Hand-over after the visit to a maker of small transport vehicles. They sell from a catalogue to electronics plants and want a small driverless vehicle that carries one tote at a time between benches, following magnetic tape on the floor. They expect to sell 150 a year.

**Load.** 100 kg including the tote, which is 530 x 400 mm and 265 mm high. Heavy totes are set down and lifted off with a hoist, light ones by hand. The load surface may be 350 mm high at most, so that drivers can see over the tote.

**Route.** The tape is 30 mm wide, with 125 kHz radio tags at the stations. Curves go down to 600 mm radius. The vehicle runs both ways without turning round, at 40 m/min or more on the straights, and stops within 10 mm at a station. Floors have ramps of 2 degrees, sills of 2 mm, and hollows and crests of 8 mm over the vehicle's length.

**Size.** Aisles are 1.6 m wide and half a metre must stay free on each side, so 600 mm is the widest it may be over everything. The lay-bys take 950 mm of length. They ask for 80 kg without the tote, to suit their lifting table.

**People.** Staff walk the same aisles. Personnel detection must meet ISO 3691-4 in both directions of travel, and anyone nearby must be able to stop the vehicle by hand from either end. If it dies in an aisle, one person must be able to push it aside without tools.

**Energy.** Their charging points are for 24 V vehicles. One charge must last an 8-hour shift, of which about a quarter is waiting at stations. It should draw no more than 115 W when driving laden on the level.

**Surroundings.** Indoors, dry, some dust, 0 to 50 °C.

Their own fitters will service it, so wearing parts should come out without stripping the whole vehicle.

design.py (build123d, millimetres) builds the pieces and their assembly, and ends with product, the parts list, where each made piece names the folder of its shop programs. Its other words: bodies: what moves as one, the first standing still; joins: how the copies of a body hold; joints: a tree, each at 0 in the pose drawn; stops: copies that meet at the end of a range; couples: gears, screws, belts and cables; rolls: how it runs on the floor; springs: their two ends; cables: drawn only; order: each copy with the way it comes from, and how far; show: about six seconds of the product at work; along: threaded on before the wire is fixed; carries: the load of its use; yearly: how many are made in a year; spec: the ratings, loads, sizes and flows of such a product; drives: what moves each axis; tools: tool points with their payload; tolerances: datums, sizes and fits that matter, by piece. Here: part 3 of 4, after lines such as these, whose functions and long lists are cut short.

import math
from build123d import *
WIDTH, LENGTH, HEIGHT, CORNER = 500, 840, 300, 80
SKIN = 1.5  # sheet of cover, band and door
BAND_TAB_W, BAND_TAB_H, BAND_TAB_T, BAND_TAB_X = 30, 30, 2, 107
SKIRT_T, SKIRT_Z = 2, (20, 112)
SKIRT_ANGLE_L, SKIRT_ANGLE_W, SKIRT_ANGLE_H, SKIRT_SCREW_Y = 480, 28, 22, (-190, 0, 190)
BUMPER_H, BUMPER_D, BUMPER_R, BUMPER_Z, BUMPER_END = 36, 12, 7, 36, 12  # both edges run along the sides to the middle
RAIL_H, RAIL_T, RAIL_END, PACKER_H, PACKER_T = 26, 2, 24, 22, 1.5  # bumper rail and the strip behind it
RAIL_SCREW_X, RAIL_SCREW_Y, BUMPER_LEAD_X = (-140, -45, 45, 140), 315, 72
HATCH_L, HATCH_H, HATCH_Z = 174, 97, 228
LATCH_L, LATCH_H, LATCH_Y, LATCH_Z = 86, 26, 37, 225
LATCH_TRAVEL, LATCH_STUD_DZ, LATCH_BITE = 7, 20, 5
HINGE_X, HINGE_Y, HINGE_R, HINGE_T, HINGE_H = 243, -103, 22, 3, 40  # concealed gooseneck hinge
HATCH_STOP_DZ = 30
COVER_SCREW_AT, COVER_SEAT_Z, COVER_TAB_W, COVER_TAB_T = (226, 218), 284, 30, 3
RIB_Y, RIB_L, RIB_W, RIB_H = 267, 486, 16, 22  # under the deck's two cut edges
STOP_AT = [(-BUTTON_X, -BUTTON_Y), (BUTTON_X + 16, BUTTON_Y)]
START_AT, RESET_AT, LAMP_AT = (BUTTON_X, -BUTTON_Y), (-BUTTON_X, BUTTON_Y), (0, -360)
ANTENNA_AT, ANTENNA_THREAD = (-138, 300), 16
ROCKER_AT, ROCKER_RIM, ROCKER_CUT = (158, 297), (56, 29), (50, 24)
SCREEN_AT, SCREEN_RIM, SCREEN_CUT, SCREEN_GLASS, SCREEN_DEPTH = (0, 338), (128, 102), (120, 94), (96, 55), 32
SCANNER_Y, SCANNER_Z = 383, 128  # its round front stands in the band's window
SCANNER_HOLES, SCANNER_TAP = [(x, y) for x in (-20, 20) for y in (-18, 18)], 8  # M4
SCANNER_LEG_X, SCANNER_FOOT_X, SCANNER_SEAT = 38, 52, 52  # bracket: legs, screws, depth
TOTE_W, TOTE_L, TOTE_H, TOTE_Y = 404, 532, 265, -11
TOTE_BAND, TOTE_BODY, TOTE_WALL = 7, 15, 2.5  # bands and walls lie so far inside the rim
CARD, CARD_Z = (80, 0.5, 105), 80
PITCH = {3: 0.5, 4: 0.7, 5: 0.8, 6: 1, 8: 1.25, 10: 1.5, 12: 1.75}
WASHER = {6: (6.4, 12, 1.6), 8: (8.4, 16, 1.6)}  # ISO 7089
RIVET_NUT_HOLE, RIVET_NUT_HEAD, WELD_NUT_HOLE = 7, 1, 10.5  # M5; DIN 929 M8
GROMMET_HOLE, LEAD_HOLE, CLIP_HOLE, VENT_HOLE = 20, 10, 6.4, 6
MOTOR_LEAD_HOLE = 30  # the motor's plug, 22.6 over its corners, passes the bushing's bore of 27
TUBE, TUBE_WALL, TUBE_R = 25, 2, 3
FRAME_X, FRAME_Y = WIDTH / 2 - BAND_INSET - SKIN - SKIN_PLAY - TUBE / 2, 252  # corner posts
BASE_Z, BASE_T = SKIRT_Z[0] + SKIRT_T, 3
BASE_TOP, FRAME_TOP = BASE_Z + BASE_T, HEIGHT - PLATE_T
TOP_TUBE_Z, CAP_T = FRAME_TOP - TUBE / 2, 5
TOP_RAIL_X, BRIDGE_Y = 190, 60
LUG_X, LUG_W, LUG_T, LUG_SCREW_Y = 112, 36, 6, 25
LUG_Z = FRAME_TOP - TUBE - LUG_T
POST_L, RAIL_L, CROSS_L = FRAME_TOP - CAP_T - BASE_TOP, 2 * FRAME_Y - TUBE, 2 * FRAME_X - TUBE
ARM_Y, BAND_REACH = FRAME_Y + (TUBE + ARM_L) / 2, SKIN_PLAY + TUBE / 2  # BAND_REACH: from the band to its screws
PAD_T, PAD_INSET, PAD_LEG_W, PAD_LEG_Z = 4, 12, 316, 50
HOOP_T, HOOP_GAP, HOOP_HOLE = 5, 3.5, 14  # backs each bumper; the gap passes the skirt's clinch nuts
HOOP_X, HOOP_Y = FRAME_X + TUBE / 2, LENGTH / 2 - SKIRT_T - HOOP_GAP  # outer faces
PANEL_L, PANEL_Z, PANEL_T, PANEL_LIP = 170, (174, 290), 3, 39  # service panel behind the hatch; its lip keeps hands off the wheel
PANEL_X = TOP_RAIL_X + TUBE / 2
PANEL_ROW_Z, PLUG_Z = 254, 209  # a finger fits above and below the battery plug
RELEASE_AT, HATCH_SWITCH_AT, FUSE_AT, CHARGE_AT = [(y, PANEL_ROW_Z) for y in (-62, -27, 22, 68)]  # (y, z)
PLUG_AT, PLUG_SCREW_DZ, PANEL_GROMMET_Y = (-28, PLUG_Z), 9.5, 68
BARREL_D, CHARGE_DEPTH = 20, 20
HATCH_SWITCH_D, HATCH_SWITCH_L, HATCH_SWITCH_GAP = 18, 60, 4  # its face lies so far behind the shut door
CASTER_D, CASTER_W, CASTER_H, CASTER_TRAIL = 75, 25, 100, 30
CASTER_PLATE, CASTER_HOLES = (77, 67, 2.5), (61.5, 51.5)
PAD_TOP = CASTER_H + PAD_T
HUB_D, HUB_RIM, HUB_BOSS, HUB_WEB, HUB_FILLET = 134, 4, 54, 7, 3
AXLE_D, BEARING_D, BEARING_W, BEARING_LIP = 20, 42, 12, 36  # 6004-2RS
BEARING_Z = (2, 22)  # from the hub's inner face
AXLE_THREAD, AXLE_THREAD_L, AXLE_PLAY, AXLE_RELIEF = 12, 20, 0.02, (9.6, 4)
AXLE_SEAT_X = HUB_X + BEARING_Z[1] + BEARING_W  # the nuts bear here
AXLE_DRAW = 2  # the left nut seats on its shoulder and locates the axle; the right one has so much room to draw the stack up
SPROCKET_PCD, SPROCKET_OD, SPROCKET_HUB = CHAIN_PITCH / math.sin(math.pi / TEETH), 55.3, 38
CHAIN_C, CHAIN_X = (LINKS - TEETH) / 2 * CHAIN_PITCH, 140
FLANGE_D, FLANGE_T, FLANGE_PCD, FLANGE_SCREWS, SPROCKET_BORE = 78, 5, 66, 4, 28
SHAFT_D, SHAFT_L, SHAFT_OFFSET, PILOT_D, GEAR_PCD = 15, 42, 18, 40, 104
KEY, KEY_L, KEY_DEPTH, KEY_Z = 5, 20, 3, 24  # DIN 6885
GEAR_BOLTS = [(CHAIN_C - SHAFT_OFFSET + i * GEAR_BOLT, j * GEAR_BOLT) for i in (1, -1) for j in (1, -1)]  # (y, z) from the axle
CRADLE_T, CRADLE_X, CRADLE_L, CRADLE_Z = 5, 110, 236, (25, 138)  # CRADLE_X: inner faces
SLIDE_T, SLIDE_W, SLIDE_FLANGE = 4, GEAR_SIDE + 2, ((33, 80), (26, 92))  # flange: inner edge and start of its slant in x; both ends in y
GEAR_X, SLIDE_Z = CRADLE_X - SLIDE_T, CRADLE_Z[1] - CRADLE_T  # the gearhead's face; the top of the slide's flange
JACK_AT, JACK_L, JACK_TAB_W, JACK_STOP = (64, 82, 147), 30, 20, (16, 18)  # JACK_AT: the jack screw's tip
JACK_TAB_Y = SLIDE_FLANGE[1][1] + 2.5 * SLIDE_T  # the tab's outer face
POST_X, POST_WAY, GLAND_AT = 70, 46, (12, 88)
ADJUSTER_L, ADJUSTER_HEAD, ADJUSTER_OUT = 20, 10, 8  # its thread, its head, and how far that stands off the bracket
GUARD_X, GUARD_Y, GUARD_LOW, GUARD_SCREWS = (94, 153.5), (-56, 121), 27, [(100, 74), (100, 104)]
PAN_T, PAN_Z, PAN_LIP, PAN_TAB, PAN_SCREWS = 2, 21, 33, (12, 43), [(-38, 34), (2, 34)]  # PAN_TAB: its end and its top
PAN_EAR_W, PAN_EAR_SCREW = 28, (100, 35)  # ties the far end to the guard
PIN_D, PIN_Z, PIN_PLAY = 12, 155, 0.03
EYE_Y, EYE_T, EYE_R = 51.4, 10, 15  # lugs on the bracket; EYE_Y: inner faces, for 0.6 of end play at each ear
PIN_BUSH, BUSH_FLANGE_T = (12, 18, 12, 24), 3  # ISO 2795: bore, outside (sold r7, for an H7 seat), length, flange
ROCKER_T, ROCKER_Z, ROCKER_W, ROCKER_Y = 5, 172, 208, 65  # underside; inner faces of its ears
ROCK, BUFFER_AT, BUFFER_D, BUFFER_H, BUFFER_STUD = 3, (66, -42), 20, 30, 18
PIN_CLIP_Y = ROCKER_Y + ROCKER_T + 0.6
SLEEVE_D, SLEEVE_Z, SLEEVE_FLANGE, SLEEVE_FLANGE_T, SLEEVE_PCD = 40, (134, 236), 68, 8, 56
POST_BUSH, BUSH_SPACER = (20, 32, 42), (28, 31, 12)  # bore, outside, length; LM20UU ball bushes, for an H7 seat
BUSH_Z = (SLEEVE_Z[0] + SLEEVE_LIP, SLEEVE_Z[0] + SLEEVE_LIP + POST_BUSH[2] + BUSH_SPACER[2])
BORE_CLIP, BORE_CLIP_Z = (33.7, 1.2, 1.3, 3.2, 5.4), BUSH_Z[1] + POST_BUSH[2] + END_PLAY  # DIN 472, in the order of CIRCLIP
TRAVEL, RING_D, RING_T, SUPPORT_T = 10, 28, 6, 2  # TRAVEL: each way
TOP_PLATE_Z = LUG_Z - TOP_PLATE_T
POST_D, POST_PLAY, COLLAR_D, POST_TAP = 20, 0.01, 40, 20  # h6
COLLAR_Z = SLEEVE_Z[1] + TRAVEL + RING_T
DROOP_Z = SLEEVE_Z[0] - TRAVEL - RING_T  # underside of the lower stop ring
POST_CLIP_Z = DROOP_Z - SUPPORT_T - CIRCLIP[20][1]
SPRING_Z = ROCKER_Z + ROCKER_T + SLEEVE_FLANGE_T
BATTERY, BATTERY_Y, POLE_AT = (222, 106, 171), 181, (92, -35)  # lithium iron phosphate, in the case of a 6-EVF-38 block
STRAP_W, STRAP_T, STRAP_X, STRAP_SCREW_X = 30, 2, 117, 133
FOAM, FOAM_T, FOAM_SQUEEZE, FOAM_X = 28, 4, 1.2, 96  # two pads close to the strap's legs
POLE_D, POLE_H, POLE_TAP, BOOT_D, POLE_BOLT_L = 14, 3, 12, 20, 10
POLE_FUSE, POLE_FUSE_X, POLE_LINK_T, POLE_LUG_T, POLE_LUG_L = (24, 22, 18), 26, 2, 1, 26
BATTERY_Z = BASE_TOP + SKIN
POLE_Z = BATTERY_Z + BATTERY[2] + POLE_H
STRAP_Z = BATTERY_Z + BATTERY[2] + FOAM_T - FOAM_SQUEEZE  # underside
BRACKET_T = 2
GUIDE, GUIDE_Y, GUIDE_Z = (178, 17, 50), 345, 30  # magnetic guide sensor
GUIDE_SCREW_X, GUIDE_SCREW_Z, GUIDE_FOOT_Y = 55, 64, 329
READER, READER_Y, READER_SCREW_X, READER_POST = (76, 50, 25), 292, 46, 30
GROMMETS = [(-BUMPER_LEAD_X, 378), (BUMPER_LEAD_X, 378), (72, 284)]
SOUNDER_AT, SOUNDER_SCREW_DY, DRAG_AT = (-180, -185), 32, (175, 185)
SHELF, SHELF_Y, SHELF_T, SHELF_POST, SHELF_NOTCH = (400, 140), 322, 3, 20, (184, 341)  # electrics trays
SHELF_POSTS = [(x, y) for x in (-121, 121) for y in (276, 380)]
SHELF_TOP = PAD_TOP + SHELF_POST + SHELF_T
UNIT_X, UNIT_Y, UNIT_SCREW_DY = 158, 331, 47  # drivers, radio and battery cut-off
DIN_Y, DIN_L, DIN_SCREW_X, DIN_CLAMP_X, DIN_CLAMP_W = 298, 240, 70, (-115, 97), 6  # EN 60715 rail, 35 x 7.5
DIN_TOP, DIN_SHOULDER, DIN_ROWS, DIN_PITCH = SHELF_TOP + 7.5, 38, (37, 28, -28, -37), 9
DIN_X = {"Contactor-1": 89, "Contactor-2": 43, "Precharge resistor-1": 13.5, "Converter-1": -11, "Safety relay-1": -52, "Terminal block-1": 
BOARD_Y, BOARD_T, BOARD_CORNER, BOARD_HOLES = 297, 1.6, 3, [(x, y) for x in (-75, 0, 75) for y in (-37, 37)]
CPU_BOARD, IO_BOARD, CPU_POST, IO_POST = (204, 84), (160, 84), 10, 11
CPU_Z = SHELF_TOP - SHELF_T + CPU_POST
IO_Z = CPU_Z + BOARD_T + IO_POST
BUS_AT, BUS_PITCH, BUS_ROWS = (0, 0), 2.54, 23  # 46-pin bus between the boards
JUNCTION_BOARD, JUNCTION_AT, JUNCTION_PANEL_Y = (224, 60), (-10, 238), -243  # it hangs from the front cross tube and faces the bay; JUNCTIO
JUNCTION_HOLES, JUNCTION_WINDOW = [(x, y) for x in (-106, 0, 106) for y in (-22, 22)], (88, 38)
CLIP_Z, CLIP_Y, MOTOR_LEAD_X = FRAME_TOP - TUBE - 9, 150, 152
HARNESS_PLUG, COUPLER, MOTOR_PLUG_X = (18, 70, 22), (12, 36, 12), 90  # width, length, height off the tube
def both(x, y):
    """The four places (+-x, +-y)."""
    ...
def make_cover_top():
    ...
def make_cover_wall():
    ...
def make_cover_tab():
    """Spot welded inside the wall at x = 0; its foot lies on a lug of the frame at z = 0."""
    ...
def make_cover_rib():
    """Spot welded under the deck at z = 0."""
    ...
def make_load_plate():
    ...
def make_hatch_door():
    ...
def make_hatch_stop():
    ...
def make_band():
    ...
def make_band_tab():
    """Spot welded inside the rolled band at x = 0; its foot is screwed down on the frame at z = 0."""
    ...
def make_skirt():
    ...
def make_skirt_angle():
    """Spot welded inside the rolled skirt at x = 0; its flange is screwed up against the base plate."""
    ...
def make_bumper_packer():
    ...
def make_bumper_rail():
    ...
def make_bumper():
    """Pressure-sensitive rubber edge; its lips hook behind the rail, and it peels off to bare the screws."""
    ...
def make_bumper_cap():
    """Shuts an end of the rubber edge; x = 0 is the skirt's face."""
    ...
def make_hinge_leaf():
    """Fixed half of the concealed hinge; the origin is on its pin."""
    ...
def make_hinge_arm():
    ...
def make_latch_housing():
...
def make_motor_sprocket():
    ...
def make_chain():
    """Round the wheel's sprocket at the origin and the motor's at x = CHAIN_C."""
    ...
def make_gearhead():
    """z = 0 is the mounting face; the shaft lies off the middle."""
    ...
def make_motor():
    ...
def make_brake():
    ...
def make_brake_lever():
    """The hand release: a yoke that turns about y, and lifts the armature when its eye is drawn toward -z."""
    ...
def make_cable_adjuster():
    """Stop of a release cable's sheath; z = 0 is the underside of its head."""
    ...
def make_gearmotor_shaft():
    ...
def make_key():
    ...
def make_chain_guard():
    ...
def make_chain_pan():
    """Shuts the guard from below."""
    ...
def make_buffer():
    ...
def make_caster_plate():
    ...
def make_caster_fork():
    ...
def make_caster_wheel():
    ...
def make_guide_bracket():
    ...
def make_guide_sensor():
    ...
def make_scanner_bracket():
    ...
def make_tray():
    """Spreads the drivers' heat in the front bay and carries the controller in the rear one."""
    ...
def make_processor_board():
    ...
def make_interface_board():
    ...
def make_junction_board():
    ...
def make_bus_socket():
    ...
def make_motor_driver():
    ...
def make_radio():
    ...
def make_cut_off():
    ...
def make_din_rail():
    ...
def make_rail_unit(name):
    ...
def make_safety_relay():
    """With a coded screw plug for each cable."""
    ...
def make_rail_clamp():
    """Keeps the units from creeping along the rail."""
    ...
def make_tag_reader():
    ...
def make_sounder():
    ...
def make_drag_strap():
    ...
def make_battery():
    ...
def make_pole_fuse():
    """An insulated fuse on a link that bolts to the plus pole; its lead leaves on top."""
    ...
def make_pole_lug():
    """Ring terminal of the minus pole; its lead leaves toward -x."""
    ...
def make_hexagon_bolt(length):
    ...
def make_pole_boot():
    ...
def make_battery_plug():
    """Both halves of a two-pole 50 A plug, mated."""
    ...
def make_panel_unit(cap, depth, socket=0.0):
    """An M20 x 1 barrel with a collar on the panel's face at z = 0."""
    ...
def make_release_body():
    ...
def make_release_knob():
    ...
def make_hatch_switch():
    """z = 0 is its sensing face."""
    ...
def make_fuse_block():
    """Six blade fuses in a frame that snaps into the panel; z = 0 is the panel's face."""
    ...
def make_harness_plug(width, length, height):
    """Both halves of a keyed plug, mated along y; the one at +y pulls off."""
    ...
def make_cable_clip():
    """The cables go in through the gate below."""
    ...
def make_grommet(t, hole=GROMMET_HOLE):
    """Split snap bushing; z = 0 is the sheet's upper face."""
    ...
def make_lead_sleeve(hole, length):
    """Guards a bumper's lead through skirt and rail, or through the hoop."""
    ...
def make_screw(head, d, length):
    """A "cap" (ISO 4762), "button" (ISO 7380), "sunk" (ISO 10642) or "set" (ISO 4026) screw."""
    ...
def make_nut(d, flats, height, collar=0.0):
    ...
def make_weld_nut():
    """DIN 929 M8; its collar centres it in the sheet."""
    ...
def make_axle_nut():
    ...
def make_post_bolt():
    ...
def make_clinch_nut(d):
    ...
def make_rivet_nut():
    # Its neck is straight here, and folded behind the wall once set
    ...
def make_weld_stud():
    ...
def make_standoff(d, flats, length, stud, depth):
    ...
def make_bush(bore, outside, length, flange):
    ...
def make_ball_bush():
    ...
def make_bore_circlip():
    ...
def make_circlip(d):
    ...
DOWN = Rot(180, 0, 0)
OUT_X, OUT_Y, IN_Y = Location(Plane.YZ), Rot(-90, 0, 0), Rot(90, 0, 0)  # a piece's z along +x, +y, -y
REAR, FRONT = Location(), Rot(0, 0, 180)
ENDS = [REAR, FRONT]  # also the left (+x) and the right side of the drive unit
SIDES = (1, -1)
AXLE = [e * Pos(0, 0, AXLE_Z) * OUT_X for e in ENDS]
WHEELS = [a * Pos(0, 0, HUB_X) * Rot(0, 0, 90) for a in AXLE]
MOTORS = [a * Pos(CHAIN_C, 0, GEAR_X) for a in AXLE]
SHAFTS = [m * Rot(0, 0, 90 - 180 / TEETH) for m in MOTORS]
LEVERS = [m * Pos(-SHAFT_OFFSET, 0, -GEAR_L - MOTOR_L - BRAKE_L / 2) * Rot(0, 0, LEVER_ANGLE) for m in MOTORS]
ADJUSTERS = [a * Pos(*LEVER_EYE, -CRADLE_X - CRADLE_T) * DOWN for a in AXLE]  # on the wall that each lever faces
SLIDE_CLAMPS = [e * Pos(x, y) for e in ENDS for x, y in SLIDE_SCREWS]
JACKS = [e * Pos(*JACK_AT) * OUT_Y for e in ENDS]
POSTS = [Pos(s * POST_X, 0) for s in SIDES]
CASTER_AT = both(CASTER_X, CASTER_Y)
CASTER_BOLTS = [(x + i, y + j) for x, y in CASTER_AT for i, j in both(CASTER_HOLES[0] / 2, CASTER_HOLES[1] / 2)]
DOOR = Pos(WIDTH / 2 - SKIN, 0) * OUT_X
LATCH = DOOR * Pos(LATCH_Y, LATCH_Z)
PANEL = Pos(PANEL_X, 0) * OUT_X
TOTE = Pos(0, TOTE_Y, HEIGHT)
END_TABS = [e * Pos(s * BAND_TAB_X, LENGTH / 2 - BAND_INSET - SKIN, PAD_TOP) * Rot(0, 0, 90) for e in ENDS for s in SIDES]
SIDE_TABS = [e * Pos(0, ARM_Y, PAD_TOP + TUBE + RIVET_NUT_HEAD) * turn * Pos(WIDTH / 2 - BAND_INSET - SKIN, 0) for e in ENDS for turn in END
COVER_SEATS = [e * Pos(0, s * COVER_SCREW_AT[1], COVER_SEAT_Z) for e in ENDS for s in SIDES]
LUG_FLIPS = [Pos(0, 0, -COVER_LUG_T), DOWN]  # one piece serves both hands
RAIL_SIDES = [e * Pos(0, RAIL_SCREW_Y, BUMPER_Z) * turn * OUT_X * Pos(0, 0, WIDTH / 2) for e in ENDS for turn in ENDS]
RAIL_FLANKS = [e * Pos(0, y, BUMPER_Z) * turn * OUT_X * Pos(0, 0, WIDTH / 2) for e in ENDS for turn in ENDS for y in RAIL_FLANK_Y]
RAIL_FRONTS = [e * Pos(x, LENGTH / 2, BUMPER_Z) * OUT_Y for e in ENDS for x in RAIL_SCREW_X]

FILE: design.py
BOARD_POSTS = [Pos(x, BOARD_Y + y) for x, y in BOARD_HOLES]
JUNCTION_PANEL = Pos(JUNCTION_AT[0], JUNCTION_PANEL_Y, JUNCTION_AT[1]) * IN_Y
JUNCTION = JUNCTION_PANEL * Pos(0, 0, PANEL_T + IO_POST)
UNIT_SCREWS = [(i * UNIT_X, j * UNIT_Y + s * UNIT_SCREW_DY) for i, j in ((1, -1), (-1, -1), (-1, 1), (1, 1)) for s in SIDES]
DIN_SCREWS = [(s * DIN_SCREW_X, -DIN_Y) for s in SIDES]
CLIPS = [*both(TOP_RAIL_X, CLIP_Y), (-MOTOR_LEAD_X, BRIDGE_Y), (-MOTOR_LEAD_X, -BRIDGE_Y), (MOTOR_LEAD_X, -FRAME_Y), (-MOTOR_LEAD_X, -FRAME_Y)]
DECK_PLUGS = [e * Pos(TOP_RAIL_X - TUBE / 2, CLIP_Y, TOP_TUBE_Z) * Rot(0, 90, 0) for e in ENDS]  # all plugs lie open once the load plate is off
COUPLER_AT = Pos(TUBE / 2 - TOP_RAIL_X, CLIP_Y, TOP_TUBE_Z) * Rot(0, -90, 0)
MOTOR_PLUGS = [e * Pos(-MOTOR_PLUG_X, BRIDGE_Y + TUBE / 2, TOP_TUBE_Z) * Rot(0, 0, -90) * Rot(0, 90, 0) for e in ENDS]
PLUS, MINUS = [[e * Pos(s * POLE_AT[0], BATTERY_Y + POLE_AT[1], POLE_Z) for e in ENDS] for s in SIDES]
POLE_BOLTS = [p * Pos(0, 0, t) for poles, t in ((PLUS, POLE_LINK_T), (MINUS, POLE_LUG_T)) for p in poles]
HATCH_SWITCH_X = WIDTH / 2 - SKIN - HATCH_SWITCH_GAP
deck = lambda at: Pos(*at, HEIGHT)
rail = lambda copy: Pos(DIN_X[copy], -DIN_Y, DIN_TOP)

if __name__ == "__main__":
    def at(part, places):
        return [place * part for place in places]

    button_4x8, button_5x8, ring_nut = make_screw("button", 4, 8), make_screw("button", 5, 8), make_ring_nut()
    clinch_4, clinch_5, harness_plug = make_clinch_nut(4), make_clinch_nut(5), make_harness_plug(*HARNESS_PLUG)
    cap_5x12, button_3x6, button_body, button_cap = make_screw("cap", 5, 12), make_screw("button", 3, 6), make_button_body(), make_button_cap()
    cap_8x16, washer_8, weld_nut, thin_nut_6, board_post = make_screw("cap", 8, 16), make_ring(*WASHER[8]), make_weld_nut(), make_nut(6, 10, 3), make_standoff(3, 5.5, IO_POST, 6, 6)
    flat = Rot(0, 90, 0)  # a tube's drilled wall looks down
    assembly = Compound(children=[
        Pos(0, 0, BASE_Z) * make_base_plate(),  # Base plate-1
        *at(clinch_5, [*(Pos(x, y, BASE_Z) * DOWN for x, y in both(STRAP_SCREW_X, BATTERY_Y)), Pos(*DRAG_AT, BASE_TOP)]),  # Base clinch nut
        *at(make_post(), [e * Pos(FRAME_X, s * FRAME_Y, BASE_TOP + POST_L / 2) for e in ENDS for s in SIDES]),  # Post
        *at(make_post_cap(), [e * Pos(FRAME_X, s * FRAME_Y, FRAME_TOP - CAP_T) for e in ENDS for s in SIDES]),  # Post cap
        *at(make_lower_rail(), [e * Pos(FRAME_X, 0, BASE_TOP + TUBE / 2) * Rot(0, 0, 90) * flat for e in ENDS]),  # Lower rail
        *at(make_cross_tube(), [e * Pos(0, FRAME_Y, TOP_TUBE_Z) * flat for e in ENDS]),  # Cross tube
        *at(make_top_rail(), [e * Pos(TOP_RAIL_X, 0, TOP_TUBE_Z) * Rot(0, 0, 90) * flat for e in ENDS]),  # Top rail
        *at(make_bridge_tube(), [e * Pos(0, BRIDGE_Y, TOP_TUBE_Z) * flat for e in ENDS]),  # Bridge tube
        *at(make_bridge_lug(), [e * Pos(LUG_X, 0, LUG_Z) for e in ENDS]),  # Bridge lug
        *at(make_cover_lug(), [e * Pos(PANEL_X, s * RAIL_L / 2, COVER_SEAT_Z) * flip for e in ENDS for s, flip in zip(SIDES, LUG_FLIPS)]),  # Cover lug
        *at(make_caster_pad(), ENDS),  # Caster pad
        *at(make_bumper_hoop(), ENDS),  # Bumper hoop
        *at(make_caster_arm(), [e * Pos(s * FRAME_X, ARM_Y, PAD_TOP + TUBE / 2) * OUT_Y * Rot(0, 0, -90) for e in ENDS for s in SIDES]),  # Caster arm
        *at(weld_nut, [Pos(x, y, PAD_TOP) for x, y in CASTER_BOLTS]),  # Weld nut
        *at(make_battery_tray(), [e * Pos(0, BATTERY_Y, BASE_TOP) for e in ENDS]),  # Battery tray
        PANEL * make_service_panel(),  # Service panel-1
        JUNCTION_PANEL * make_junction_panel(),  # Junction panel-1
        *at(make_rivet_nut(), [p * Pos(-BAND_REACH, 0, -RIVET_NUT_HEAD) for p in SIDE_TABS]),  # Rivet nut

        *at(make_caster_plate(), [Pos(x, y, CASTER_H) for x, y in CASTER_AT]),  # Caster plate
        *at(make_caster_fork(), [Pos(x, y, CASTER_H) * Rot(0, 0, -90) for x, y in CASTER_AT]),  # Caster fork
        *at(make_caster_wheel(), [Pos(x, y + CASTER_TRAIL, CASTER_D / 2) * OUT_X for x, y in CASTER_AT]),  # Caster wheel
        *at(cap_8x16, [Pos(x, y, CASTER_H - CASTER_PLATE[2]) * DOWN for x, y in CASTER_BOLTS]),  # Caster screw, thread lock

        Location() * make_motor_bracket(),  # Motor bracket-1
        *at(make_rocker_lug(), [e * Pos(0, -EYE_Y, PIN_Z) * IN_Y for e in ENDS]),  # Rocker lug
        *at(make_bush(*PIN_BUSH), [e * Pos(0, -EYE_Y - EYE_T, PIN_Z) * IN_Y for e in ENDS]),  # Rocker bush
        *at(make_buffer(), [e * Pos(*BUFFER_AT, CRADLE_Z[1]) for e in ENDS]),  # Rubber buffer
        *at(make_grommet(CRADLE_T, MOTOR_LEAD_HOLE), [e * Pos(*GLAND_AT, CRADLE_Z[1]) for e in ENDS]),  # Bracket grommet
        *at(make_jack_stop(), [e * Pos(*JACK_AT[:2], CRADLE_Z[1]) * IN_Y for e in ENDS]),  # Jack stop
        *at(make_motor_slide(), ENDS),  # Motor slide
        *at(weld_nut, [p * Pos(0, 0, SLIDE_Z - SLIDE_T) * DOWN for p in SLIDE_CLAMPS]),  # Slide weld nut
        *at(washer_8, [p * Pos(0, 0, CRADLE_Z[1]) for p in SLIDE_CLAMPS]),  # Slide washer
        *at(cap_8x16, [p * Pos(0, 0, CRADLE_Z[1] + WASHER[8][2]) for p in SLIDE_CLAMPS]),  # Slide screw, nylon patch
        *at(make_hexagon_bolt(JACK_L), [p * Pos(0, 0, JACK_L) for p in JACKS]),  # Jack screw
        *at(thin_nut_6, [p * Pos(0, 0, JACK_TAB_Y - JACK_AT[1]) for p in JACKS]),  # Jack lock nut
        *at(make_gearhead(), MOTORS),  # Gearhead
        *at(make_motor(), MOTORS),  # Motor
        *at(make_brake(), MOTORS),  # Brake
        *at(make_brake_lever(), LEVERS),  # Brake lever
        *at(make_cable_adjuster(), [p * Pos(0, 0, ADJUSTER_OUT) for p in ADJUSTERS]),  # Cable adjuster
        *at(thin_nut_6, ADJUSTERS),  # Adjuster nut
        *at(make_gearmotor_shaft(), SHAFTS),  # Gearmotor shaft
        *at(make_key(), [s * Location(Plane((SHAFT_D / 2 - KEY_DEPTH, 0, KEY_Z), (0, 0, 1), (1, 0, 0))) for s in SHAFTS]),  # Key
        *at(make_motor_sprocket(), [s * Pos(0, 0, CHAIN_X - GEAR_X) for s in SHAFTS]),  # Motor sprocket
        *at(make_screw("set", 5, 8), [s * Pos(SHAFT_D / 2 - KEY_DEPTH + KEY + 8, 0, CHAIN_X - GEAR_X - 12) * flat for s in SHAFTS]),  # Set screw, thread lock
        *at(make_screw("cap", 6, 16), [a * Pos(y, z, CRADLE_X) for a in AXLE for y, z in GEAR_BOLTS]),  # Motor screw, thread lock
        AXLE[0] * Pos(0, 0, AXLE_DRAW / 2) * make_axle(),  # Axle-1
        AXLE[0] * Pos(0, 0, -CRADLE_X) * make_axle_tube(),  # Axle tube-1
        *at(make_wheel_spacer(), [a * Pos(0, 0, CRADLE_X + CRADLE_T) for a in AXLE]),  # Wheel spacer
        *at(make_wheel_hub(), WHEELS),  # Wheel hub
        *at(make_tyre(), WHEELS),  # Tyre
        *at(make_ring(AXLE_D, 27, BEARING_W), [w * Pos(0, 0, z) for w in WHEELS for z in BEARING_Z]),  # Bearing inner ring
        *at(make_ring(27.6, BEARING_D, BEARING_W, 0.3), [w * Pos(0, 0, z) for w in WHEELS for z in BEARING_Z]),  # Bearing outer ring
        *at(make_bearing_spacer(), [w * Pos(0, 0, BEARING_Z[0] + BEARING_W) for w in WHEELS]),  # Bearing spacer
        *at(make_wheel_sprocket(), WHEELS),  # Wheel sprocket
        *at(cap_5x12, [w * p * Pos(0, 0, -FLANGE_T) * DOWN for w in WHEELS for p in PolarLocations(FLANGE_PCD / 2, FLANGE_SCREWS)]),  # Sprocket screw, thread lock
        *at(make_axle_nut(), [a * Pos(0, 0, AXLE_SEAT_X) for a in AXLE]),  # Axle nut
        *at(make_chain(), [a * Pos(0, 0, CHAIN_X) for a in AXLE]),  # Chain
        *at(make_chain_guard(), ENDS),  # Chain guard
        *at(make_screw("button", 4, 6), [e * Pos(x, y, CRADLE_Z[1] + SKIN) for e in ENDS for x, y in GUARD_SCREWS]),  # Guard screw, thread lock
        *at(make_chain_pan(), ENDS),  # Chain pan
        *at(clinch_4, [e * Pos(GUARD_X[1] - SKIN - PAN_T, *PAN_EAR_SCREW) * OUT_X * DOWN for e in ENDS]),  # Pan clinch nut
        *at(button_4x8, [e * Pos(CRADLE_X - PAN_T, y, z) * OUT_X * DOWN for e in ENDS for y, z in PAN_SCREWS]),  # Pan screw, thread lock
        *at(button_4x8, [e * Pos(GUARD_X[1], *PAN_EAR_SCREW) * OUT_X for e in ENDS]),  # Pan ear screw, thread lock

        Pos(0, 0, ROCKER_Z) * make_rocker_plate(),  # Rocker plate-1
        Pos(0, 0, PIN_Z) * OUT_Y * make_rocker_pin(),  # Rocker pin-1
        *at(make_circlip(PIN_D), [e * Pos(0, PIN_CLIP_Y + 0.05, PIN_Z) * Rot(0, 90, 0) * OUT_Y for e in ENDS]),  # Pin circlip
        *at(make_sleeve(), [p * Pos(0, 0, ROCKER_Z + ROCKER_T) for p in POSTS]),  # Sleeve
        *at(make_ball_bush(), [p * Pos(0, 0, z) for p in POSTS for z in BUSH_Z]),  # Post bush
        *at(make_bush_spacer(), [p * Pos(0, 0, BUSH_Z[0] + POST_BUSH[2]) for p in POSTS]),  # Bush spacer
        *at(make_bore_circlip(), [p * Pos(0, 0, BORE_CLIP_Z + 0.05) for p in POSTS]),  # Sleeve circlip
        *at(cap_5x12, [p * q * Pos(0, 0, ROCKER_Z) * DOWN for p in POSTS for q in PolarLocations(SLEEVE_PCD / 2, 4, 45)]),  # Sleeve screw, thread lock
        *at(make_spring(), [p * Pos(0, 0, SPRING_Z) for p in POSTS]),  # Spring
        *at(make_guide_post(), [p * Pos(0, 0, TOP_PLATE_Z) for p in POSTS]),  # Guide post
        *at(make_bump_ring(), [p * Pos(0, 0, COLLAR_Z - RING_T) for p in POSTS]),  # Bump ring
        *at(make_stop_ring(), [p * Pos(0, 0, DROOP_Z) for p in POSTS]),  # Stop ring
        *at(make_ring(POST_D + 0.1, 28, SUPPORT_T), [p * Pos(0, 0, DROOP_Z - SUPPORT_T) for p in POSTS]),  # Support ring
        *at(make_circlip(POST_D), [p * Pos(0, 0, POST_CLIP_Z) * Rot(0, 0, 90) for p in POSTS]),  # Post circlip
        Pos(0, 0, TOP_PLATE_Z) * make_top_plate(),  # Top plate-1
        *at(make_post_bolt(), [p * Pos(0, 0, LUG_Z) for p in POSTS]),  # Post bolt
        *at(washer_8, [Pos(x, y, LUG_Z + LUG_T) for x, y in both(LUG_X, LUG_SCREW_Y)]),  # Bridge washer
        *at(cap_8x16, [Pos(x, y, LUG_Z + LUG_T + WASHER[8][2]) for x, y in both(LUG_X, LUG_SCREW_Y)]),  # Bridge screw, thread lock

        *at(make_guide_bracket(), ENDS),  # Guide bracket
        *at(make_guide_sensor(), [e * Pos(0, GUIDE_Y, GUIDE_Z) for e in ENDS]),  # Guide sensor
        *at(button_4x8, [e * Pos(s * GUIDE_SCREW_X, GUIDE_Y - BRACKET_T, GUIDE_SCREW_Z) * IN_Y for e in ENDS for s in SIDES]),  # Guide sensor screw, thread lock
        *at(button_4x8, [e * Pos(s * GUIDE_SCREW_X, GUIDE_FOOT_Y, CASTER_H - BRACKET_T) * DOWN for e in ENDS for s in SIDES]),  # Guide bracket screw, thread lock
        *at(make_standoff(4, 7, READER_POST, 8, 8), [Pos(s * READER_SCREW_X, READER_Y, CASTER_H) * DOWN for s in SIDES]),  # Reader standoff
        Pos(0, READER_Y, CASTER_H - READER_POST) * make_tag_reader(),  # Tag reader-1
        *at(button_4x8, [Pos(s * READER_SCREW_X, READER_Y, CASTER_H - READER_POST - 3) * DOWN for s in SIDES]),  # Reader screw, nylon patch
        *at(make_grommet(PAD_T), [*(e * Pos(x, y, PAD_TOP) for e in ENDS for x, y in GROMMETS[:2]), Pos(*GROMMETS[2], PAD_TOP)]),  # Grommet
        *at(make_lead_sleeve(HOOP_HOLE, HOOP_T), [e * Pos(BUMPER_LEAD_X, HOOP_Y - HOOP_T, BUMPER_Z) * OUT_Y for e in ENDS]),  # Hoop grommet
        Pos(*SOUNDER_AT, BASE_TOP) * make_sounder(),  # Sounder-1
        *at(button_3x6, [Pos(*SOUNDER_AT) * Pos(0, s * SOUNDER_SCREW_DY, BASE_TOP + 2) for s in SIDES]),  # Sounder screw, nylon patch
        Pos(*DRAG_AT, BASE_Z) * make_drag_strap(),  # Drag strap-1
        Pos(*DRAG_AT, BASE_Z - 2) * DOWN * button_5x8,  # Earth screw, nylon patch-1
        *at(make_scanner_bracket(), [e * Pos(0, SCANNER_Y, PAD_TOP) for e in ENDS]),  # Scanner bracket
        *at(make_scanner_base(), [e * Pos(0, SCANNER_Y, SCANNER_Z) for e in ENDS]),  # Scanner base
        *at(make_scanner_housing(), [e * Pos(0, SCANNER_Y, SCANNER_Z) for e in ENDS]),  # Scanner housing
        *at(make_scanner_window(), [e * Pos(0, SCANNER_Y, SCANNER_Z) for e in ENDS]),  # Scanner window
        *at(button_4x8, [e * Pos(x, SCANNER_Y + y, SCANNER_Z - BRACKET_T) * DOWN for e in ENDS for x, y in SCANNER_HOLES]),  # Scanner screw, nylon patch
        *at(button_4x8, [e * Pos(s * SCANNER_FOOT_X, SCANNER_Y, PAD_TOP + BRACKET_T) for e in ENDS for s in SIDES]),  # Scanner bracket screw, thread lock

        *at(make_standoff(4, 7, SHELF_POST, 8, 8), [e * Pos(x, y, PAD_TOP) for e in ENDS for x, y in SHELF_POSTS]),  # Tray standoff
        *at(make_tray(), [e * Pos(0, 0, SHELF_TOP - SHELF_T) for e in ENDS]),  # Tray
        *at(clinch_4, [Pos(x, y, SHELF_TOP - SHELF_T) * DOWN for x, y in DIN_SCREWS + UNIT_SCREWS]),  # Tray clinch nut
        *at(button_4x8, [e * Pos(x, y, SHELF_TOP) for e in ENDS for x, y in SHELF_POSTS]),  # Tray screw, thread lock
        *at(make_motor_driver(), [Pos(s * UNIT_X, -UNIT_Y, SHELF_TOP) for s in SIDES]),  # Motor driver
        Pos(-UNIT_X, UNIT_Y, SHELF_TOP) * make_radio(),  # Radio-1
        Pos(UNIT_X, UNIT_Y, SHELF_TOP) * make_cut_off(),  # Battery cut-off-1
        *at(button_4x8, [Pos(x, y, SHELF_TOP + 2) for x, y in UNIT_SCREWS[:-2]]),  # Unit screw, thread lock
        *at(button_4x8, [Pos(x, y, SHELF_TOP + 2) for x, y in UNIT_SCREWS[-2:]]),  # Cut-off screw, nylon patch
        FRONT * Pos(0, DIN_Y, SHELF_TOP) * make_din_rail(),  # Mounting rail-1
        *at(button_4x8, [Pos(x, y, SHELF_TOP + 1) for x, y in DIN_SCREWS]),  # Mounting rail screw, thread lock
        *at(make_rail_unit("Contactor"), map(rail, ("Contactor-1", "Contactor-2"))),  # Contactor
        rail("Precharge resistor-1") * make_rail_unit("Precharge resistor"),  # Precharge resistor-1
        rail("Converter-1") * make_rail_unit("Converter"),  # Converter-1
        rail("Safety relay-1") * make_safety_relay(),  # Safety relay-1
        rail("Terminal block-1") * make_rail_unit("Terminal block"),  # Terminal block-1
        *at(make_rail_clamp(), [FRONT * Pos(x, DIN_Y, DIN_TOP) for x in DIN_CLAMP_X]),  # Rail end clamp
        *at(make_ring(3, 4.2, CPU_POST), [p * Pos(0, 0, SHELF_TOP - SHELF_T) for p in BOARD_POSTS]),  # Clinch standoff
        Pos(0, BOARD_Y, CPU_Z) * make_processor_board(),  # Processor board-1
        Pos(0, BOARD_Y, CPU_Z + BOARD_T) * Pos(*BUS_AT) * make_bus_socket(),  # Bus socket-1
        *at(board_post, [p * Pos(0, 0, CPU_Z + BOARD_T) for p in BOARD_POSTS]),  # Board standoff
        Pos(0, BOARD_Y, IO_Z) * make_interface_board(),  # Interface board-1
        *at(button_3x6, [p * Pos(0, 0, IO_Z + BOARD_T) for p in BOARD_POSTS]),  # Board screw, nylon patch
        *at(board_post, [JUNCTION_PANEL * Pos(x, y, PANEL_T) for x, y in JUNCTION_HOLES]),  # Junction standoff
        JUNCTION * make_junction_board(),  # Junction board-1
        *at(button_3x6, [JUNCTION * Pos(x, y, BOARD_T) for x, y in JUNCTION_HOLES]),  # Junction screw, nylon patch
        PANEL * Pos(*FUSE_AT, PANEL_T) * make_fuse_block(),  # Fuse block-1
        PANEL * Pos(*CHARGE_AT, PANEL_T) * make_panel_unit(13, CHARGE_DEPTH, 9),  # Charging socket-1
        PANEL * Pos(*RELEASE_AT, PANEL_T) * make_release_body(),  # Release body-1
        PANEL * Pos(*RELEASE_AT, PANEL_T) * make_release_knob(),  # Release knob-1
        *at(make_nut(BARREL_D, 23, 3), [PANEL * Pos(*p) * DOWN for p in (CHARGE_AT, RELEASE_AT)]),  # Panel nut
        Pos(HATCH_SWITCH_X, *HATCH_SWITCH_AT) * OUT_X * make_hatch_switch(),  # Hatch switch-1
        *at(make_nut(HATCH_SWITCH_D, 24, 4), [PANEL * Pos(*HATCH_SWITCH_AT) * side for side in (Pos(0, 0, PANEL_T), DOWN)]),  # Switch nut
        *at(make_grommet(PANEL_T), [PANEL * Pos(s * PANEL_GROMMET_Y, PLUG_Z, PANEL_T) * Rot(0, 0, -90) for s in SIDES]),  # Panel grommet
        PANEL * Pos(*PLUG_AT, PANEL_T) * make_battery_plug(),  # Battery plug-1
        *at(make_screw("cap", 3, 20), [PANEL * Pos(*PLUG_AT) * Pos(0, s * PLUG_SCREW_DZ, PANEL_T + 16) for s in SIDES]),  # Plug screw, nylon patch
        *at(make_cable_clip(), [Pos(x, y, FRAME_TOP - TUBE) for x, y in CLIPS]),  # Cable clip
        *at(harness_plug, DECK_PLUGS),  # Deck plug
        *at(harness_plug, MOTOR_PLUGS),  # Motor plug
        COUPLER_AT * make_harness_plug(*COUPLER),  # Antenna coupler-1
        *at(make_battery(), [e * Pos(0, BATTERY_Y, BATTERY_Z) for e in ENDS]),  # Battery
        *at(make_pole_fuse(), PLUS),  # Pole fuse
        *at(make_pole_lug(), MINUS),  # Pole lug
        *at(make_hexagon_bolt(POLE_BOLT_L), POLE_BOLTS),  # Pole bolt, nylon patch
        *at(make_pole_boot(), POLE_BOLTS),  # Pole boot
        *at(make_battery_strap(), [e * Pos(0, BATTERY_Y, BASE_TOP) for e in ENDS]),  # Battery strap
        *at(make_strap_pad(), [e * Pos(s * FOAM_X, BATTERY_Y, STRAP_Z - FOAM_T) for e in ENDS for s in SIDES]),  # Strap pad
        *at(button_5x8, [Pos(x, y, BASE_TOP + STRAP_T) for x, y in both(STRAP_SCREW_X, BATTERY_Y)]),  # Strap screw, thread lock

        Location() * make_band(),  # Band-1
        *at(make_band_tab(), END_TABS + SIDE_TABS),  # Band tab
        *at(button_5x8, [p * Pos(-BAND_REACH, 0, BAND_TAB_T) for p in END_TABS]),  # Band foot screw, thread lock
        *at(make_screw("button", 5, 16), [p * Pos(-BAND_REACH, 0, BAND_TAB_T) for p in SIDE_TABS]),  # Band screw, thread lock
        Location() * make_skirt(),  # Skirt-1
        *at(make_skirt_angle(), [e * Pos(WIDTH / 2 - SKIRT_T, 0, SKIRT_Z[0]) for e in ENDS]),  # Skirt angle
        *at(clinch_4, [p * Pos(0, 0, -SKIRT_T) * DOWN for p in RAIL_SIDES + RAIL_FRONTS]),  # Skirt clinch nut
        *at(make_lead_sleeve(LEAD_HOLE, SKIRT_T + PACKER_T + RAIL_T), [e * Pos(BUMPER_LEAD_X, LENGTH / 2 - SKIRT_T, BUMPER_Z) * OUT_Y for e in ENDS]),  # Lead grommet
        *at(button_5x8, [Pos(s * FRAME_X, y, SKIRT_Z[0]) * DOWN for s in SIDES for y in SKIRT_SCREW_Y]),  # Skirt screw, thread lock
        *at(make_bumper_packer(), [e * Pos(0, 0, BUMPER_Z) for e in ENDS]),  # Bumper packer
        *at(make_bumper_rail(), [e * Pos(0, 0, BUMPER_Z) for e in ENDS]),  # Bumper rail
        *at(button_4x8, [p * Pos(0, 0, PACKER_T + RAIL_T) for p in RAIL_FRONTS]),  # Bumper screw, thread lock
        *at(button_4x8, [p * Pos(0, 0, PACKER_T + RAIL_T) for p in RAIL_SIDES]),  # Bumper side screw, thread lock
        *at(button_4x8, [p * Pos(0, 0, PACKER_T + RAIL_T) for p in RAIL_FLANKS]),  # Bumper flank screw, thread lock
        *at(make_bumper(), [e * Pos(0, 0, BUMPER_Z) for e in ENDS]),  # Bumper
        *at(make_bumper_cap(), [e * Pos(0, BUMPER_END, BUMPER_Z) * Rot(0, a, 0) * Pos(WIDTH / 2, 0) for e in ENDS for a in (0, 180)]),  # Bumper end cap

        Location() * make_cover_wall(),  # Cover wall-1
        Pos(0, 0, HEIGHT - SKIN) * make_cover_top(),  # Cover top-1
        *at(make_cover_rib(), [e * Pos(0, RIB_Y, HEIGHT - SKIN) for e in ENDS]),  # Cover rib
        *at(make_cover_tab(), [p * Pos(WIDTH / 2 - SKIN, 0) for p in COVER_SEATS]),  # Cover tab
        *at(button_5x8, [p * Pos(COVER_SCREW_AT[0], 0, COVER_TAB_T) for p in COVER_SEATS]),  # Cover screw, thread lock

        *at(make_hatch_stop(), [DOOR * Pos(HATCH_L / 2 + 6, LATCH_Z + s * HATCH_STOP_DZ, -SKIN) for s in SIDES]),  # Hatch stop
        Pos(HINGE_X, HINGE_Y, HATCH_Z) * make_hinge_leaf(),  # Hinge leaf-1
        Pos(HINGE_X, HINGE_Y, HATCH_Z) * make_hinge_arm(),  # Hinge arm-1
        DOOR * Pos(0, HATCH_Z) * make_hatch_door(),  # Hatch door-1
        *at(make_weld_stud(), [LATCH * Pos(0, s * LATCH_STUD_DZ) * DOWN for s in SIDES]),  # Latch stud
        LATCH * make_latch_housing(),  # Latch housing-1
        LATCH * make_latch_bolt(),  # Latch bolt-1
        *at(make_nut(4, 7, 3.2, 5), [LATCH * Pos(0, s * LATCH_STUD_DZ, -2) * DOWN for s in SIDES]),  # Latch nut
        *at(make_stop_body(), map(deck, STOP_AT)),  # Emergency stop body
        *at(make_stop_head(), map(deck, STOP_AT)),  # Emergency stop head
        *at(ring_nut, map(deck, STOP_AT)),  # Emergency stop nut
        *at(make_stop_contacts(), map(deck, STOP_AT)),  # Emergency stop contacts
        deck(START_AT) * button_body,  # Start button body-1
        deck(START_AT) * button_cap,  # Start button cap-1
        deck(RESET_AT) * button_body,  # Reset button body-1
        deck(RESET_AT) * button_cap,  # Reset button cap-1
        deck(LAMP_AT) * make_lamp(),  # Signal lamp-1
        *at(ring_nut, map(deck, (START_AT, RESET_AT, LAMP_AT))),  # Ring nut
        deck(ANTENNA_AT) * make_antenna(),  # Antenna-1
        deck(ANTENNA_AT) * make_ring_nut(ANTENNA_THREAD),  # Antenna nut-1
        deck(ROCKER_AT) * make_rocker_housing(),  # Main switch housing-1
        deck(ROCKER_AT) * make_rocker_key(),  # Main switch rocker-1
        deck(SCREEN_AT) * make_screen_case(),  # Screen case-1
        deck(SCREEN_AT) * make_screen_glass(),  # Screen glass-1
        *at(make_screen_clamp(), [deck(SCREEN_AT) * e for e in ENDS]),  # Screen clamp
        Pos(0, 0, FRAME_TOP) * make_load_plate(),  # Load plate-1
        *at(make_screw("sunk", 4, 10), [Pos(x, y, HEIGHT) for x, y in both(FRAME_X, FRAME_Y)]),  # Load plate screw, nylon patch

        TOTE * make_tote(),  # Tote-1
        TOTE * Pos(0, TOTE_BODY - TOTE_L / 2, CARD_Z) * make_route_card(),  # Route card-1
        TOTE * Pos(85, 135, 3) * make_board_stack(),  # Board stack-1
        TOTE * Pos(48, -110, 3) * make_large_bag(),  # Large bag-1
        TOTE * Pos(-58, 135, 3) * make_small_bag(),  # Small bag-1
        TOTE * Pos(-146, 112, 3) * make_flat_bag(),  # Flat bag-1
    ])


# ================================================================ Product
def made(folder, material, finish, **more):
    return {"folder": folder, "material": material, "finish": finish, **more}


def unit(name, material, finish, grams, **more):
    return {"bought": name, "material": material, "finish": finish, "grams": grams, **more}


def thread(male, d, start, end, pitch=None):
    along = lambda p: list(p) if isinstance(p, tuple) else [0, 0, p]
    return {"male": male, "d": d, "pitch": pitch or PITCH[d], "from": along(start), "to": along(end)}


def standoff(d, length, stud, depth, grams):
    return unit(f"male-female hexagon standoff M{d} x {length} + {stud}, brass", "brass", "brass", grams, threads=[thread(True, d, 0, -stud), thread(False, d, length, length - depth)])


def of(name, *numbers):
    """Copies by number; of(name, range(...)) counts from 1."""
    return [f"{name}-{k}" for n in numbers for k in ([i + 1 for i in n] if isinstance(n, range) else [n])]


def put(copies, way=None, travel=0, **more):
    copies = [copies] if isinstance(copies, str) else copies
    return {"put": copies, **({"from": list(way), "travel": travel} if way else {}), **more}


def group(name, *steps):
    return {"group": name, "steps": list(steps)}


X, Y, Z, NX, NY, NZ = (1, 0, 0), (0, 1, 0), (0, 0, 1), (-1, 0, 0), (0, -1, 0), (0, 0, -1)
STEEL, SHEET, ALLOY = "mild steel S235", "steel DC01", "aluminium 5052-H32"
WHITE, RED, GREY, FRAME_GREY = "#e4e0e8 paint", "#b3241f paint", "#4a4d55 paint", "#3a3c42 paint"
GEARMOTOR = "brushless gear motor 24 V 100 W, 7.6 N m at 100 rpm, sealed 30:1 gearbox, Hall encoder, 0.5 N m spring brake with hand release"
DRIVE_WHEEL = "drive wheel 150 x 40, cast polyurethane 93 Shore A bonded on a steel hub, two bearing seats 42 N7 with a shoulder of 8 between, 4 x M5 on 66, 250 kg"
RELEASE = "twist-lock pull control M20, stroke 12, with two lined Bowden cables"
CASTER = "plate caster with double ball race, polyurethane wheel 75 x 25, height 100, 75 kg"
SCANNER = "safety laser scanner 80 x 80 x 86, type 3, PL d, 24 V 5 W, 3 m, 270 degrees, 70 ms, two OSSD outputs, four sets of slow and stop zones chosen by two complementary input pairs"
STOP = "low mushroom emergency stop, metal bezel, hole 22, twist release, 2 NC, 24 V"
START, RESET = "push button 22 mm, momentary, 1 NO, cream cap", "push button 22 mm, momentary, 1 NO, stainless"
SWITCH, SCREEN = "lit rocker switch, 2-pole, 30 A, 24 V DC, cut-out 50 x 24", "touch screen 4.3 inch, 24 V 4 W, RS-232, with panel clamps"
HINGE, FLUSH_LATCH = "concealed gooseneck weld-on hinge 48 mm", "flush slide latch 86 x 26, sprung bolt"
BARREL = [thread(True, 22, -1, -13, 1.5)]
RING_NUT = [thread(False, 22, -SKIN, -SKIN - 5, 1.5)]

pieces = {
    **{name: made(name.lower().replace(" ", "_"), STEEL, FRAME_GREY) for name in (
        "Base plate", "Post", "Post cap", "Lower rail", "Cross tube", "Top rail", "Bridge tube", "Bridge lug", "Cover lug", "Caster pad", "Caster arm", "Service panel")},
    "Battery tray": made("battery_tray", SHEET, FRAME_GREY),
    **{name: made(name.lower().replace(" ", "_"), SHEET, WHITE) for name in ("Cover top", "Cover wall", "Cover rib", "Cover tab", "Hatch stop", "Hatch door")},
    "Load plate": made("load_plate", ALLOY, WHITE),
    "Band": made("band", SHEET, RED),
    "Band tab": made("band_tab", SHEET, RED),
    "Skirt": made("skirt", SHEET, GREY),
    "Skirt angle": made("skirt_angle", SHEET, GREY),
    **{name: made(name.lower().replace(" ", "_"), STEEL, "zinc steel") for name in ("Motor bracket", "Rocker lug", "Rocker plate", "Top plate", "Axle tube", "Bush spacer")},
    **{name: made(name.lower().replace(" ", "_"), SHEET, "zinc steel") for name in ("Chain guard", "Chain pan", "Battery strap")},
    **{name: made(name.lower().replace(" ", "_"), ALLOY, "aluminium") for name in ("Bumper rail", "Bumper packer", "Guide bracket", "Scanner bracket", "Tray")},
    **{name: made(name.lower().replace(" ", "_"), "free-cutting steel 11SMnPb30", "blackened steel") for name in ("Sleeve", "Wheel spacer", "Bearing spacer")},
    **{name: made(name.lower().replace(" ", "_"), "alloy steel 42CrMo4", "blackened steel") for name in ("Axle", "Rocker pin")},
    "Guide post": made("guide_post", "bearing steel 100Cr6", "blackened steel"),
    "Wheel sprocket": made("wheel_sprocket", "steel C45", "blackened steel"),
    "Spring": made("spring", "spring steel", "blackened steel"),
    "Stop ring": made("stop_ring", "rubber NBR", "black rubber"),
    "Bump ring": made("bump_ring", "rubber NBR", "black rubber"),
    "Strap pad": made("strap_pad", "foam", "black foam"),
    "Processor board": made("processor_board", "FR4", "green"),
    "Interface board": made("interface_board", "FR4", "green"),
    "Junction board": made("junction_board", "FR4", "green"),
    **{name: made(name.lower().replace(" ", "_"), STEEL, FRAME_GREY) for name in ("Bumper hoop", "Junction panel")},
    **{name: made(name.lower().replace(" ", "_"), STEEL, "zinc steel") for name in ("Motor slide", "Jack stop")},

    "Gearhead": unit(GEARMOTOR, "aluminium", "aluminium", 1100, threads=[thread(False, 6, (y - CHAIN_C, z, 0), (y - CHAIN_C, z, -14)) for y, z in GEAR_BOLTS]),
    "Motor": unit(GEARMOTOR, "aluminium", "black paint", 1000),
    "Brake": unit(GEARMOTOR, "steel", "dark grey paint", 350),
    "Brake lever": unit(GEARMOTOR, "zinc steel", "zinc steel", 32),
    "Gearmotor shaft": unit(GEARMOTOR, "steel C45", "steel", 98),
    "Wheel hub": unit(DRIVE_WHEEL, "steel C45", "blackened steel", 1290, threads=[thread(False, 5, (p.position.X, p.position.Y, 0), (p.position.X, p.position.Y, HUB_WEB))
                                                                                  for p in PolarLocations(FLANGE_PCD / 2, FLANGE_SCREWS)]),
    "Tyre": unit(DRIVE_WHEEL, "polyurethane", "#c8581e plastic", 160),
    "Release body": unit(RELEASE, "zinc", "nickel", 65, threads=[thread(True, BARREL_D, -1, -12, 1)]),
    "Release knob": unit(RELEASE, "steel", "red plastic", 25),
    "Cable adjuster": unit("Bowden cable adjuster M6 x 20", "brass", "nickel", 6, threads=[thread(True, 6, 0, -ADJUSTER_L)]),
    "Key": unit("parallel key DIN6885 A 5 x 5 x 20, steel C45", "steel C45", "bright steel", 3.7),
    "Motor sprocket": unit("sprocket 06B-1, 17 teeth, bore 15, keyway 5", "steel C45", "steel", 215, threads=[thread(False, 5, (SPROCKET_HUB / 2, 0, -12), (SHAFT_D / 2 + 2.3, 0, -12))]),
    "Chain": unit("roller chain 06B-1, simplex, 34 pitches", "steel", "grey steel", 133),
    "Bearing inner ring": {"bought": "BEARING 6004"},
    "Bearing outer ring": {"bought": "BEARING 6004"},
    "Rocker bush": unit("flanged sintered bush 12 x 18 x 12, flange 24 x 3", "sintered bronze", "bronze", 15),
    "Post bush": unit("linear ball bush 20 x 32 x 42, standard, 882 N", "bearing steel", "ground steel", 87),
    "Sleeve circlip": unit("bore circlip DIN 472 32 x 1.2, groove 33.7 x 1.3", "spring steel", "blackened steel", 2.3),
    "Pin circlip": unit("shaft circlip DIN 471 12 x 1, groove 11.5 x 1.1", "spring steel", "blackened steel", 0.5),
    "Post circlip": unit("shaft circlip DIN 471 20 x 1.2, groove 19 x 1.3", "spring steel", "blackened steel", 1.3),
    "Support ring": unit("shim ring 20 x 28 x 2, steel, DIN 988", "steel", "steel", 4.7),
    "Rubber buffer": unit("rubber stop buffer 20 x 30, stud M6 x 18 with thread lock patch", "rubber", "black rubber", 20, threads=[thread(True, 6, 0, -BUFFER_STUD)]),
    "Caster plate": unit(CASTER, "zinc steel", "zinc steel", 153),
    "Caster fork": unit(CASTER, "zinc steel", "zinc steel", 194),
    "Caster wheel": unit(CASTER, "TPU", "grey", 87),

    "Battery": unit("lithium iron phosphate battery 12.8 V 40 Ah, 222 x 106 x 171, 40 A, with protection circuit, for two in series, 80% at 0 °C, M6 poles", "ABS", "#2f3a36 plastic", 4800,
                    threads=[thread(False, 6, (s * POLE_AT[0], POLE_AT[1], BATTERY[2] + POLE_H), (s * POLE_AT[0], POLE_AT[1], BATTERY[2] + POLE_H - POLE_TAP)) for s in SIDES]),
    "Pole fuse": unit("insulated terminal fuse 40 A, 58 V DC, breaks 5 kA, on an M6 link", "copper", "black plastic", 35),
    "Pole lug": unit("insulated ring lug M6 for 4 mm2, 32 long", "copper", "tin", 2),
    "Battery cut-off": unit("solid-state battery cut-off 24 V 65 A, opens at 22.5 V, remote switch input", "ABS", "#2a4f8a plastic", 200),
    "Pole boot": unit("insulating boot for an M6 battery pole", "rubber", "black rubber", 3),
    "Battery plug": unit("two-pole keyed battery plug, 50 A, mated pair", "PC", "red plastic", 60),
    "Fuse block": unit("snap-in panel fuse block 32 V DC with six blade fuses and a split bus: main 30 A and charging 10 A on one bar; motors 2 x 10 A, brakes 3 A and logic 5 A on the other", "PA6", "black plastic", 60),
    "Charging socket": unit("GX20 keyed charging socket, reverse type with 2 female contacts, 10 A", "zinc", "nickel", 19, threads=[thread(True, BARREL_D, -1, -12, 1)]),
    "Panel nut": unit("lock nut M20 x 1, brass", "brass", "nickel", 4, threads=[thread(False, BARREL_D, 0, 3, 1)]),
    "Hatch switch": unit("inductive safety sensor M18 x 1, 24 V 0.5 W, two OSSD outputs, on within 8 mm", "brass", "nickel", 55, threads=[thread(True, HATCH_SWITCH_D, -1, 1 - HATCH_SWITCH_L, 1)]),
    "Switch nut": unit("lock nut M18 x 1, brass", "brass", "nickel", 8, threads=[thread(False, HATCH_SWITCH_D, 0, 4, 1)]),
    "Bus socket": unit("board-to-board socket strip 2 x 23, pitch 2.54", "PBT-GF30", "black plastic", 3.5),
    "Mounting rail": unit("top-hat rail EN 60715, 35 x 7.5, 240 long", "zinc steel", "zinc steel", 80),
    "Rail end clamp": unit("snap-on end clamp for top-hat rail, 6 wide", "PA6", "grey plastic", 6),
    "Contactor": unit("rail contactor, 3-pole, 20 A at 24 V DC, with mirror contact, coil 24 V 3 W with suppressor", "PA6", "#c9cbc8 plastic", 230),
    "Precharge resistor": unit("rail module with two resistors 22 ohm 10 W", "PA6", "green plastic", 40),
    "Converter": unit("rail DC converter, 18 to 36 V in, 24 V 2.5 A out", "PC", "#50555c plastic", 170),
    "Safety relay": unit("configurable safety relay 24 V 3 W, PL e, 20 inputs with two for 8k2 edges and two for pulses, muting, two timed outputs, four zone outputs, contactor feedback, coded plugs", "PA6", "yellow plastic", 240),
    "Terminal block": unit("rail distribution block, one potential, 8 terminals to 6 mm2, 41 A", "PA6", "blue plastic", 45),
    "Deck plug": unit("keyed in-line plug and socket, 16 poles, with push mount for a 6.4 hole", "PA6", "grey plastic", 30),
    "Motor plug": unit("keyed in-line plug and socket, 3 poles 25 A and 7 for signals, with push mount for a 6.4 hole", "PA6", "black plastic", 35),
    "Antenna coupler": unit("FAKRA in-line coaxial plug and socket, with push mount for a 6.4 hole", "PA6", "blue plastic", 8),
    "Motor driver": unit("brushless motor driver 24 V, 6 A rated, 15 A peak, with 24 V inputs, PNP pulse and alarm outputs and keyed plugs", "aluminium", "black paint", 220),
    "Radio": unit("industrial radio module 433 MHz, 24 V 1 W, RS-232, antenna socket", "aluminium", "#2a4f8a paint", 130),
    "Antenna": unit("stub antenna 433 MHz, M16 panel mount", "ABS", "black plastic", 25, threads=[thread(True, ANTENNA_THREAD, -1, -14, 1.5)]),
    "Antenna nut": unit("ring nut M16 x 1.5, nylon", "PA6", "black plastic", 2, threads=[thread(False, ANTENNA_THREAD, -SKIN, -SKIN - 5, 1.5)]),
    "Guide sensor": unit("magnetic guide sensor 178 x 17 x 50, 10 to 30 V 50 mA, 2 to 8 V and PNP tape-seen out", "aluminium", "#2a4f8a paint", 250,
                         threads=[thread(False, 4, (s * GUIDE_SCREW_X, 0, GUIDE_SCREW_Z - GUIDE_Z), (s * GUIDE_SCREW_X, 10, GUIDE_SCREW_Z - GUIDE_Z)) for s in SIDES]),
    "Tag reader": unit("RFID tag reader 125 kHz, 24 V 1.5 W, RS-485", "ABS", "black plastic", 120),
    "Sounder": unit("sounder 24 V 0.5 W, 85 dB", "ABS", "black plastic", 35),
    "Drag strap": unit("conductive rubber static strap 20 x 2, with brass eyelet", "rubber", "black rubber", 5),
    "Scanner base": unit(SCANNER, "aluminium", "black paint", 250, threads=[thread(False, 4, (x, y, 0), (x, y, SCANNER_TAP)) for x, y in SCANNER_HOLES]),
    "Scanner housing": unit(SCANNER, "aluminium", "#6c747c paint", 180),
    "Scanner window": unit(SCANNER, "PC", "#1c1516 plastic", 170),
    "Bumper": unit("pressure-sensitive rubber safety edge 36 x 12 for a 26 mm rail, 24 V, 8k2", "rubber", "black rubber", 470),
    "Bumper end cap": unit("rubber end cap, 37 x 12.5", "rubber", "black rubber", 4),
    "Emergency stop body": unit(STOP, "PA6", "nickel", 14, threads=BARREL),
    "Emergency stop head": unit(STOP, "PA6", "#b0243c plastic", 14),
    "Emergency stop nut": unit(STOP, "PA6", "grey plastic", 4, threads=RING_NUT),
    "Emergency stop contacts": unit(STOP, "PA6", "grey plastic", 28),
    "Start button body": unit(START, "zinc", "#cfc8bc plastic", 25, threads=BARREL),
    "Start button cap": unit(START, "PC", "#e2d9b0 plastic", 3),
    "Reset button body": unit(RESET, "stainless steel 304", "stainless steel", 30, threads=BARREL),
    "Reset button cap": unit(RESET, "stainless steel 304", "stainless steel", 8),
    "Signal lamp": unit("three-colour LED dome lamp, 24 V 1.5 W, M22", "PC", "#7df0a8 plastic", 40, threads=BARREL),
    "Ring nut": unit("ring nut M22 x 1.5, nylon", "PA6", "grey plastic", 3, threads=RING_NUT),
    "Main switch housing": unit(SWITCH, "PA6", "black plastic", 22),
    "Main switch rocker": unit(SWITCH, "PC", "#a3222c plastic", 5),
    "Screen case": unit(SCREEN, "ABS", "#3a3640 plastic", 180),
    "Screen glass": unit(SCREEN, "glass", "#eef0ff plastic", 20),
    "Screen clamp": unit(SCREEN, "zinc steel", "zinc steel", 6),
    "Hinge leaf": unit(HINGE, STEEL, WHITE, 25),
    "Hinge arm": unit(HINGE, STEEL, WHITE, 70),
    "Latch housing": unit(FLUSH_LATCH, "zinc", "#9a9a9c paint", 60),
    "Latch bolt": unit(FLUSH_LATCH, "zinc", "#8c8c90 paint", 60),
    "Grommet": unit("split nylon snap bushing for a 20 mm hole, 4 mm panel", "PA6", "black plastic", 1.2, flexible=True),
    "Bracket grommet": unit("split nylon snap bushing for a 30 mm hole, 5 mm panel", "PA6", "black plastic", 2.1, flexible=True),
    "Panel grommet": unit("split nylon snap bushing for a 20 mm hole, 3 mm panel", "PA6", "black plastic", 1.1, flexible=True),
    "Lead grommet": unit("rubber sleeve grommet for a 10 mm hole, bore 5", "rubber", "black rubber", 0.8),
    "Hoop grommet": unit("rubber sleeve grommet for a 14 mm hole, bore 9", "rubber", "black rubber", 1.1),
    "Cable clip": unit("push-mount wire saddle 31 x 15 for a 6.4 hole, nylon", "PA6", "white plastic", 2, flexible=True),

    **{name: unit("hexagon weld nut DIN 929 M8", STEEL, finish, 5, threads=[thread(False, 8, -0.9, 6.5)]) for name, finish in (("Weld nut", FRAME_GREY), ("Slide weld nut", "zinc steel"))},
    "Rivet nut": unit("blind rivet nut M5, flat head, sheet 0.5-3, steel", "zinc steel", "zinc steel", 2, threads=[thread(False, 5, -6.5, -12)]),
    "Latch stud": unit("weld stud M4 x 10, ISO 13918 PT", STEEL, "steel", 0.9, threads=[thread(True, 4, 2, 10)]),
    "Post bolt": unit("flange bolt M10 x 20, 8.8, with thread lock patch", "zinc steel", "zinc steel", 28, threads=[thread(True, 10, -3, -20)]),
    "Axle nut": unit("nylon-insert flange lock nut M12, DIN 6926", "zinc steel", "zinc steel", 24, threads=[thread(False, AXLE_THREAD, 0, 16)]),
    "Tray standoff": standoff(4, SHELF_POST, 8, 8, 7),
    "Reader standoff": standoff(4, READER_POST, 8, 8, 11),
    **{name: standoff(3, IO_POST, 6, 6, 2.4) for name in ("Board standoff", "Junction standoff")},
    **{name: {"bought": size} for size, names in {
        "ISO4762 M8x16": ("Caster screw, thread lock", "Bridge screw, thread lock", "Slide screw, nylon patch"), "ISO4762 M6x16": ("Motor screw, thread lock",),
        "ISO4762 M5x12": ("Sprocket screw, thread lock", "Sleeve screw, thread lock"), "ISO4762 M3x20": ("Plug screw, nylon patch",),
        "ISO7380 M5x8": ("Earth screw, nylon patch", *(f"{name} screw, thread lock" for name in ("Strap", "Skirt", "Cover", "Band foot"))),
        "ISO7380 M4x8": ("Reader screw, nylon patch", "Scanner screw, nylon patch", "Cut-off screw, nylon patch", *(f"{name} screw, thread lock" for name in (
            "Pan", "Pan ear", "Guide sensor", "Guide bracket", "Scanner bracket", "Tray", "Unit", "Mounting rail", "Bumper", "Bumper side", "Bumper flank"))),
        "ISO7380 M5x16": ("Band screw, thread lock",), "ISO4017 M6x10": ("Pole bolt, nylon patch",), "ISO4035 M6": ("Adjuster nut", "Jack lock nut"),
        "ISO7380 M4x6": ("Guard screw, thread lock",), "ISO4017 M6x30": ("Jack screw",),
        "ISO7380 M3x6": ("Sounder screw, nylon patch", "Board screw, nylon patch", "Junction screw, nylon patch"),
        "ISO10642 M4x10": ("Load plate screw, nylon patch",), "ISO4026 M5x8": ("Set screw, thread lock",),
        "ISO7089 M8": ("Bridge washer", "Slide washer"), "ISO10511 M4": ("Latch nut",),
        "CLINCH M4": ("Skirt clinch nut", "Tray clinch nut", "Pan clinch nut"), "CLINCH M5": ("Base clinch nut",), "STANDOFF M3x10": ("Clinch standoff",)}.items() for name in names},

    "Tote": unit("conductive stacking tote 530 x 400 x 265", "PP", "black plastic", 1900, prop=True),
    "Route card": unit("route card 80 x 105", "card", "#c9f2d6 paint", 2, prop=True),
    "Board stack": unit("goods: stack of circuit board panels with spacers", "FR4", "#5f9c94 plastic", 1500, prop=True),
    "Large bag": unit("goods: large bag of parts", "LDPE", "#dccfe2 plastic", 500, prop=True),
    "Small bag": unit("goods: small bag of parts", "LDPE", "#d8c6dc plastic", 150, prop=True),
    "Flat bag": unit("goods: flat bag of parts", "LDPE", "#b9aec8 plastic", 150, prop=True),
}

# ---- Bodies and joints
HANDS = {1: "left", 2: "right"}
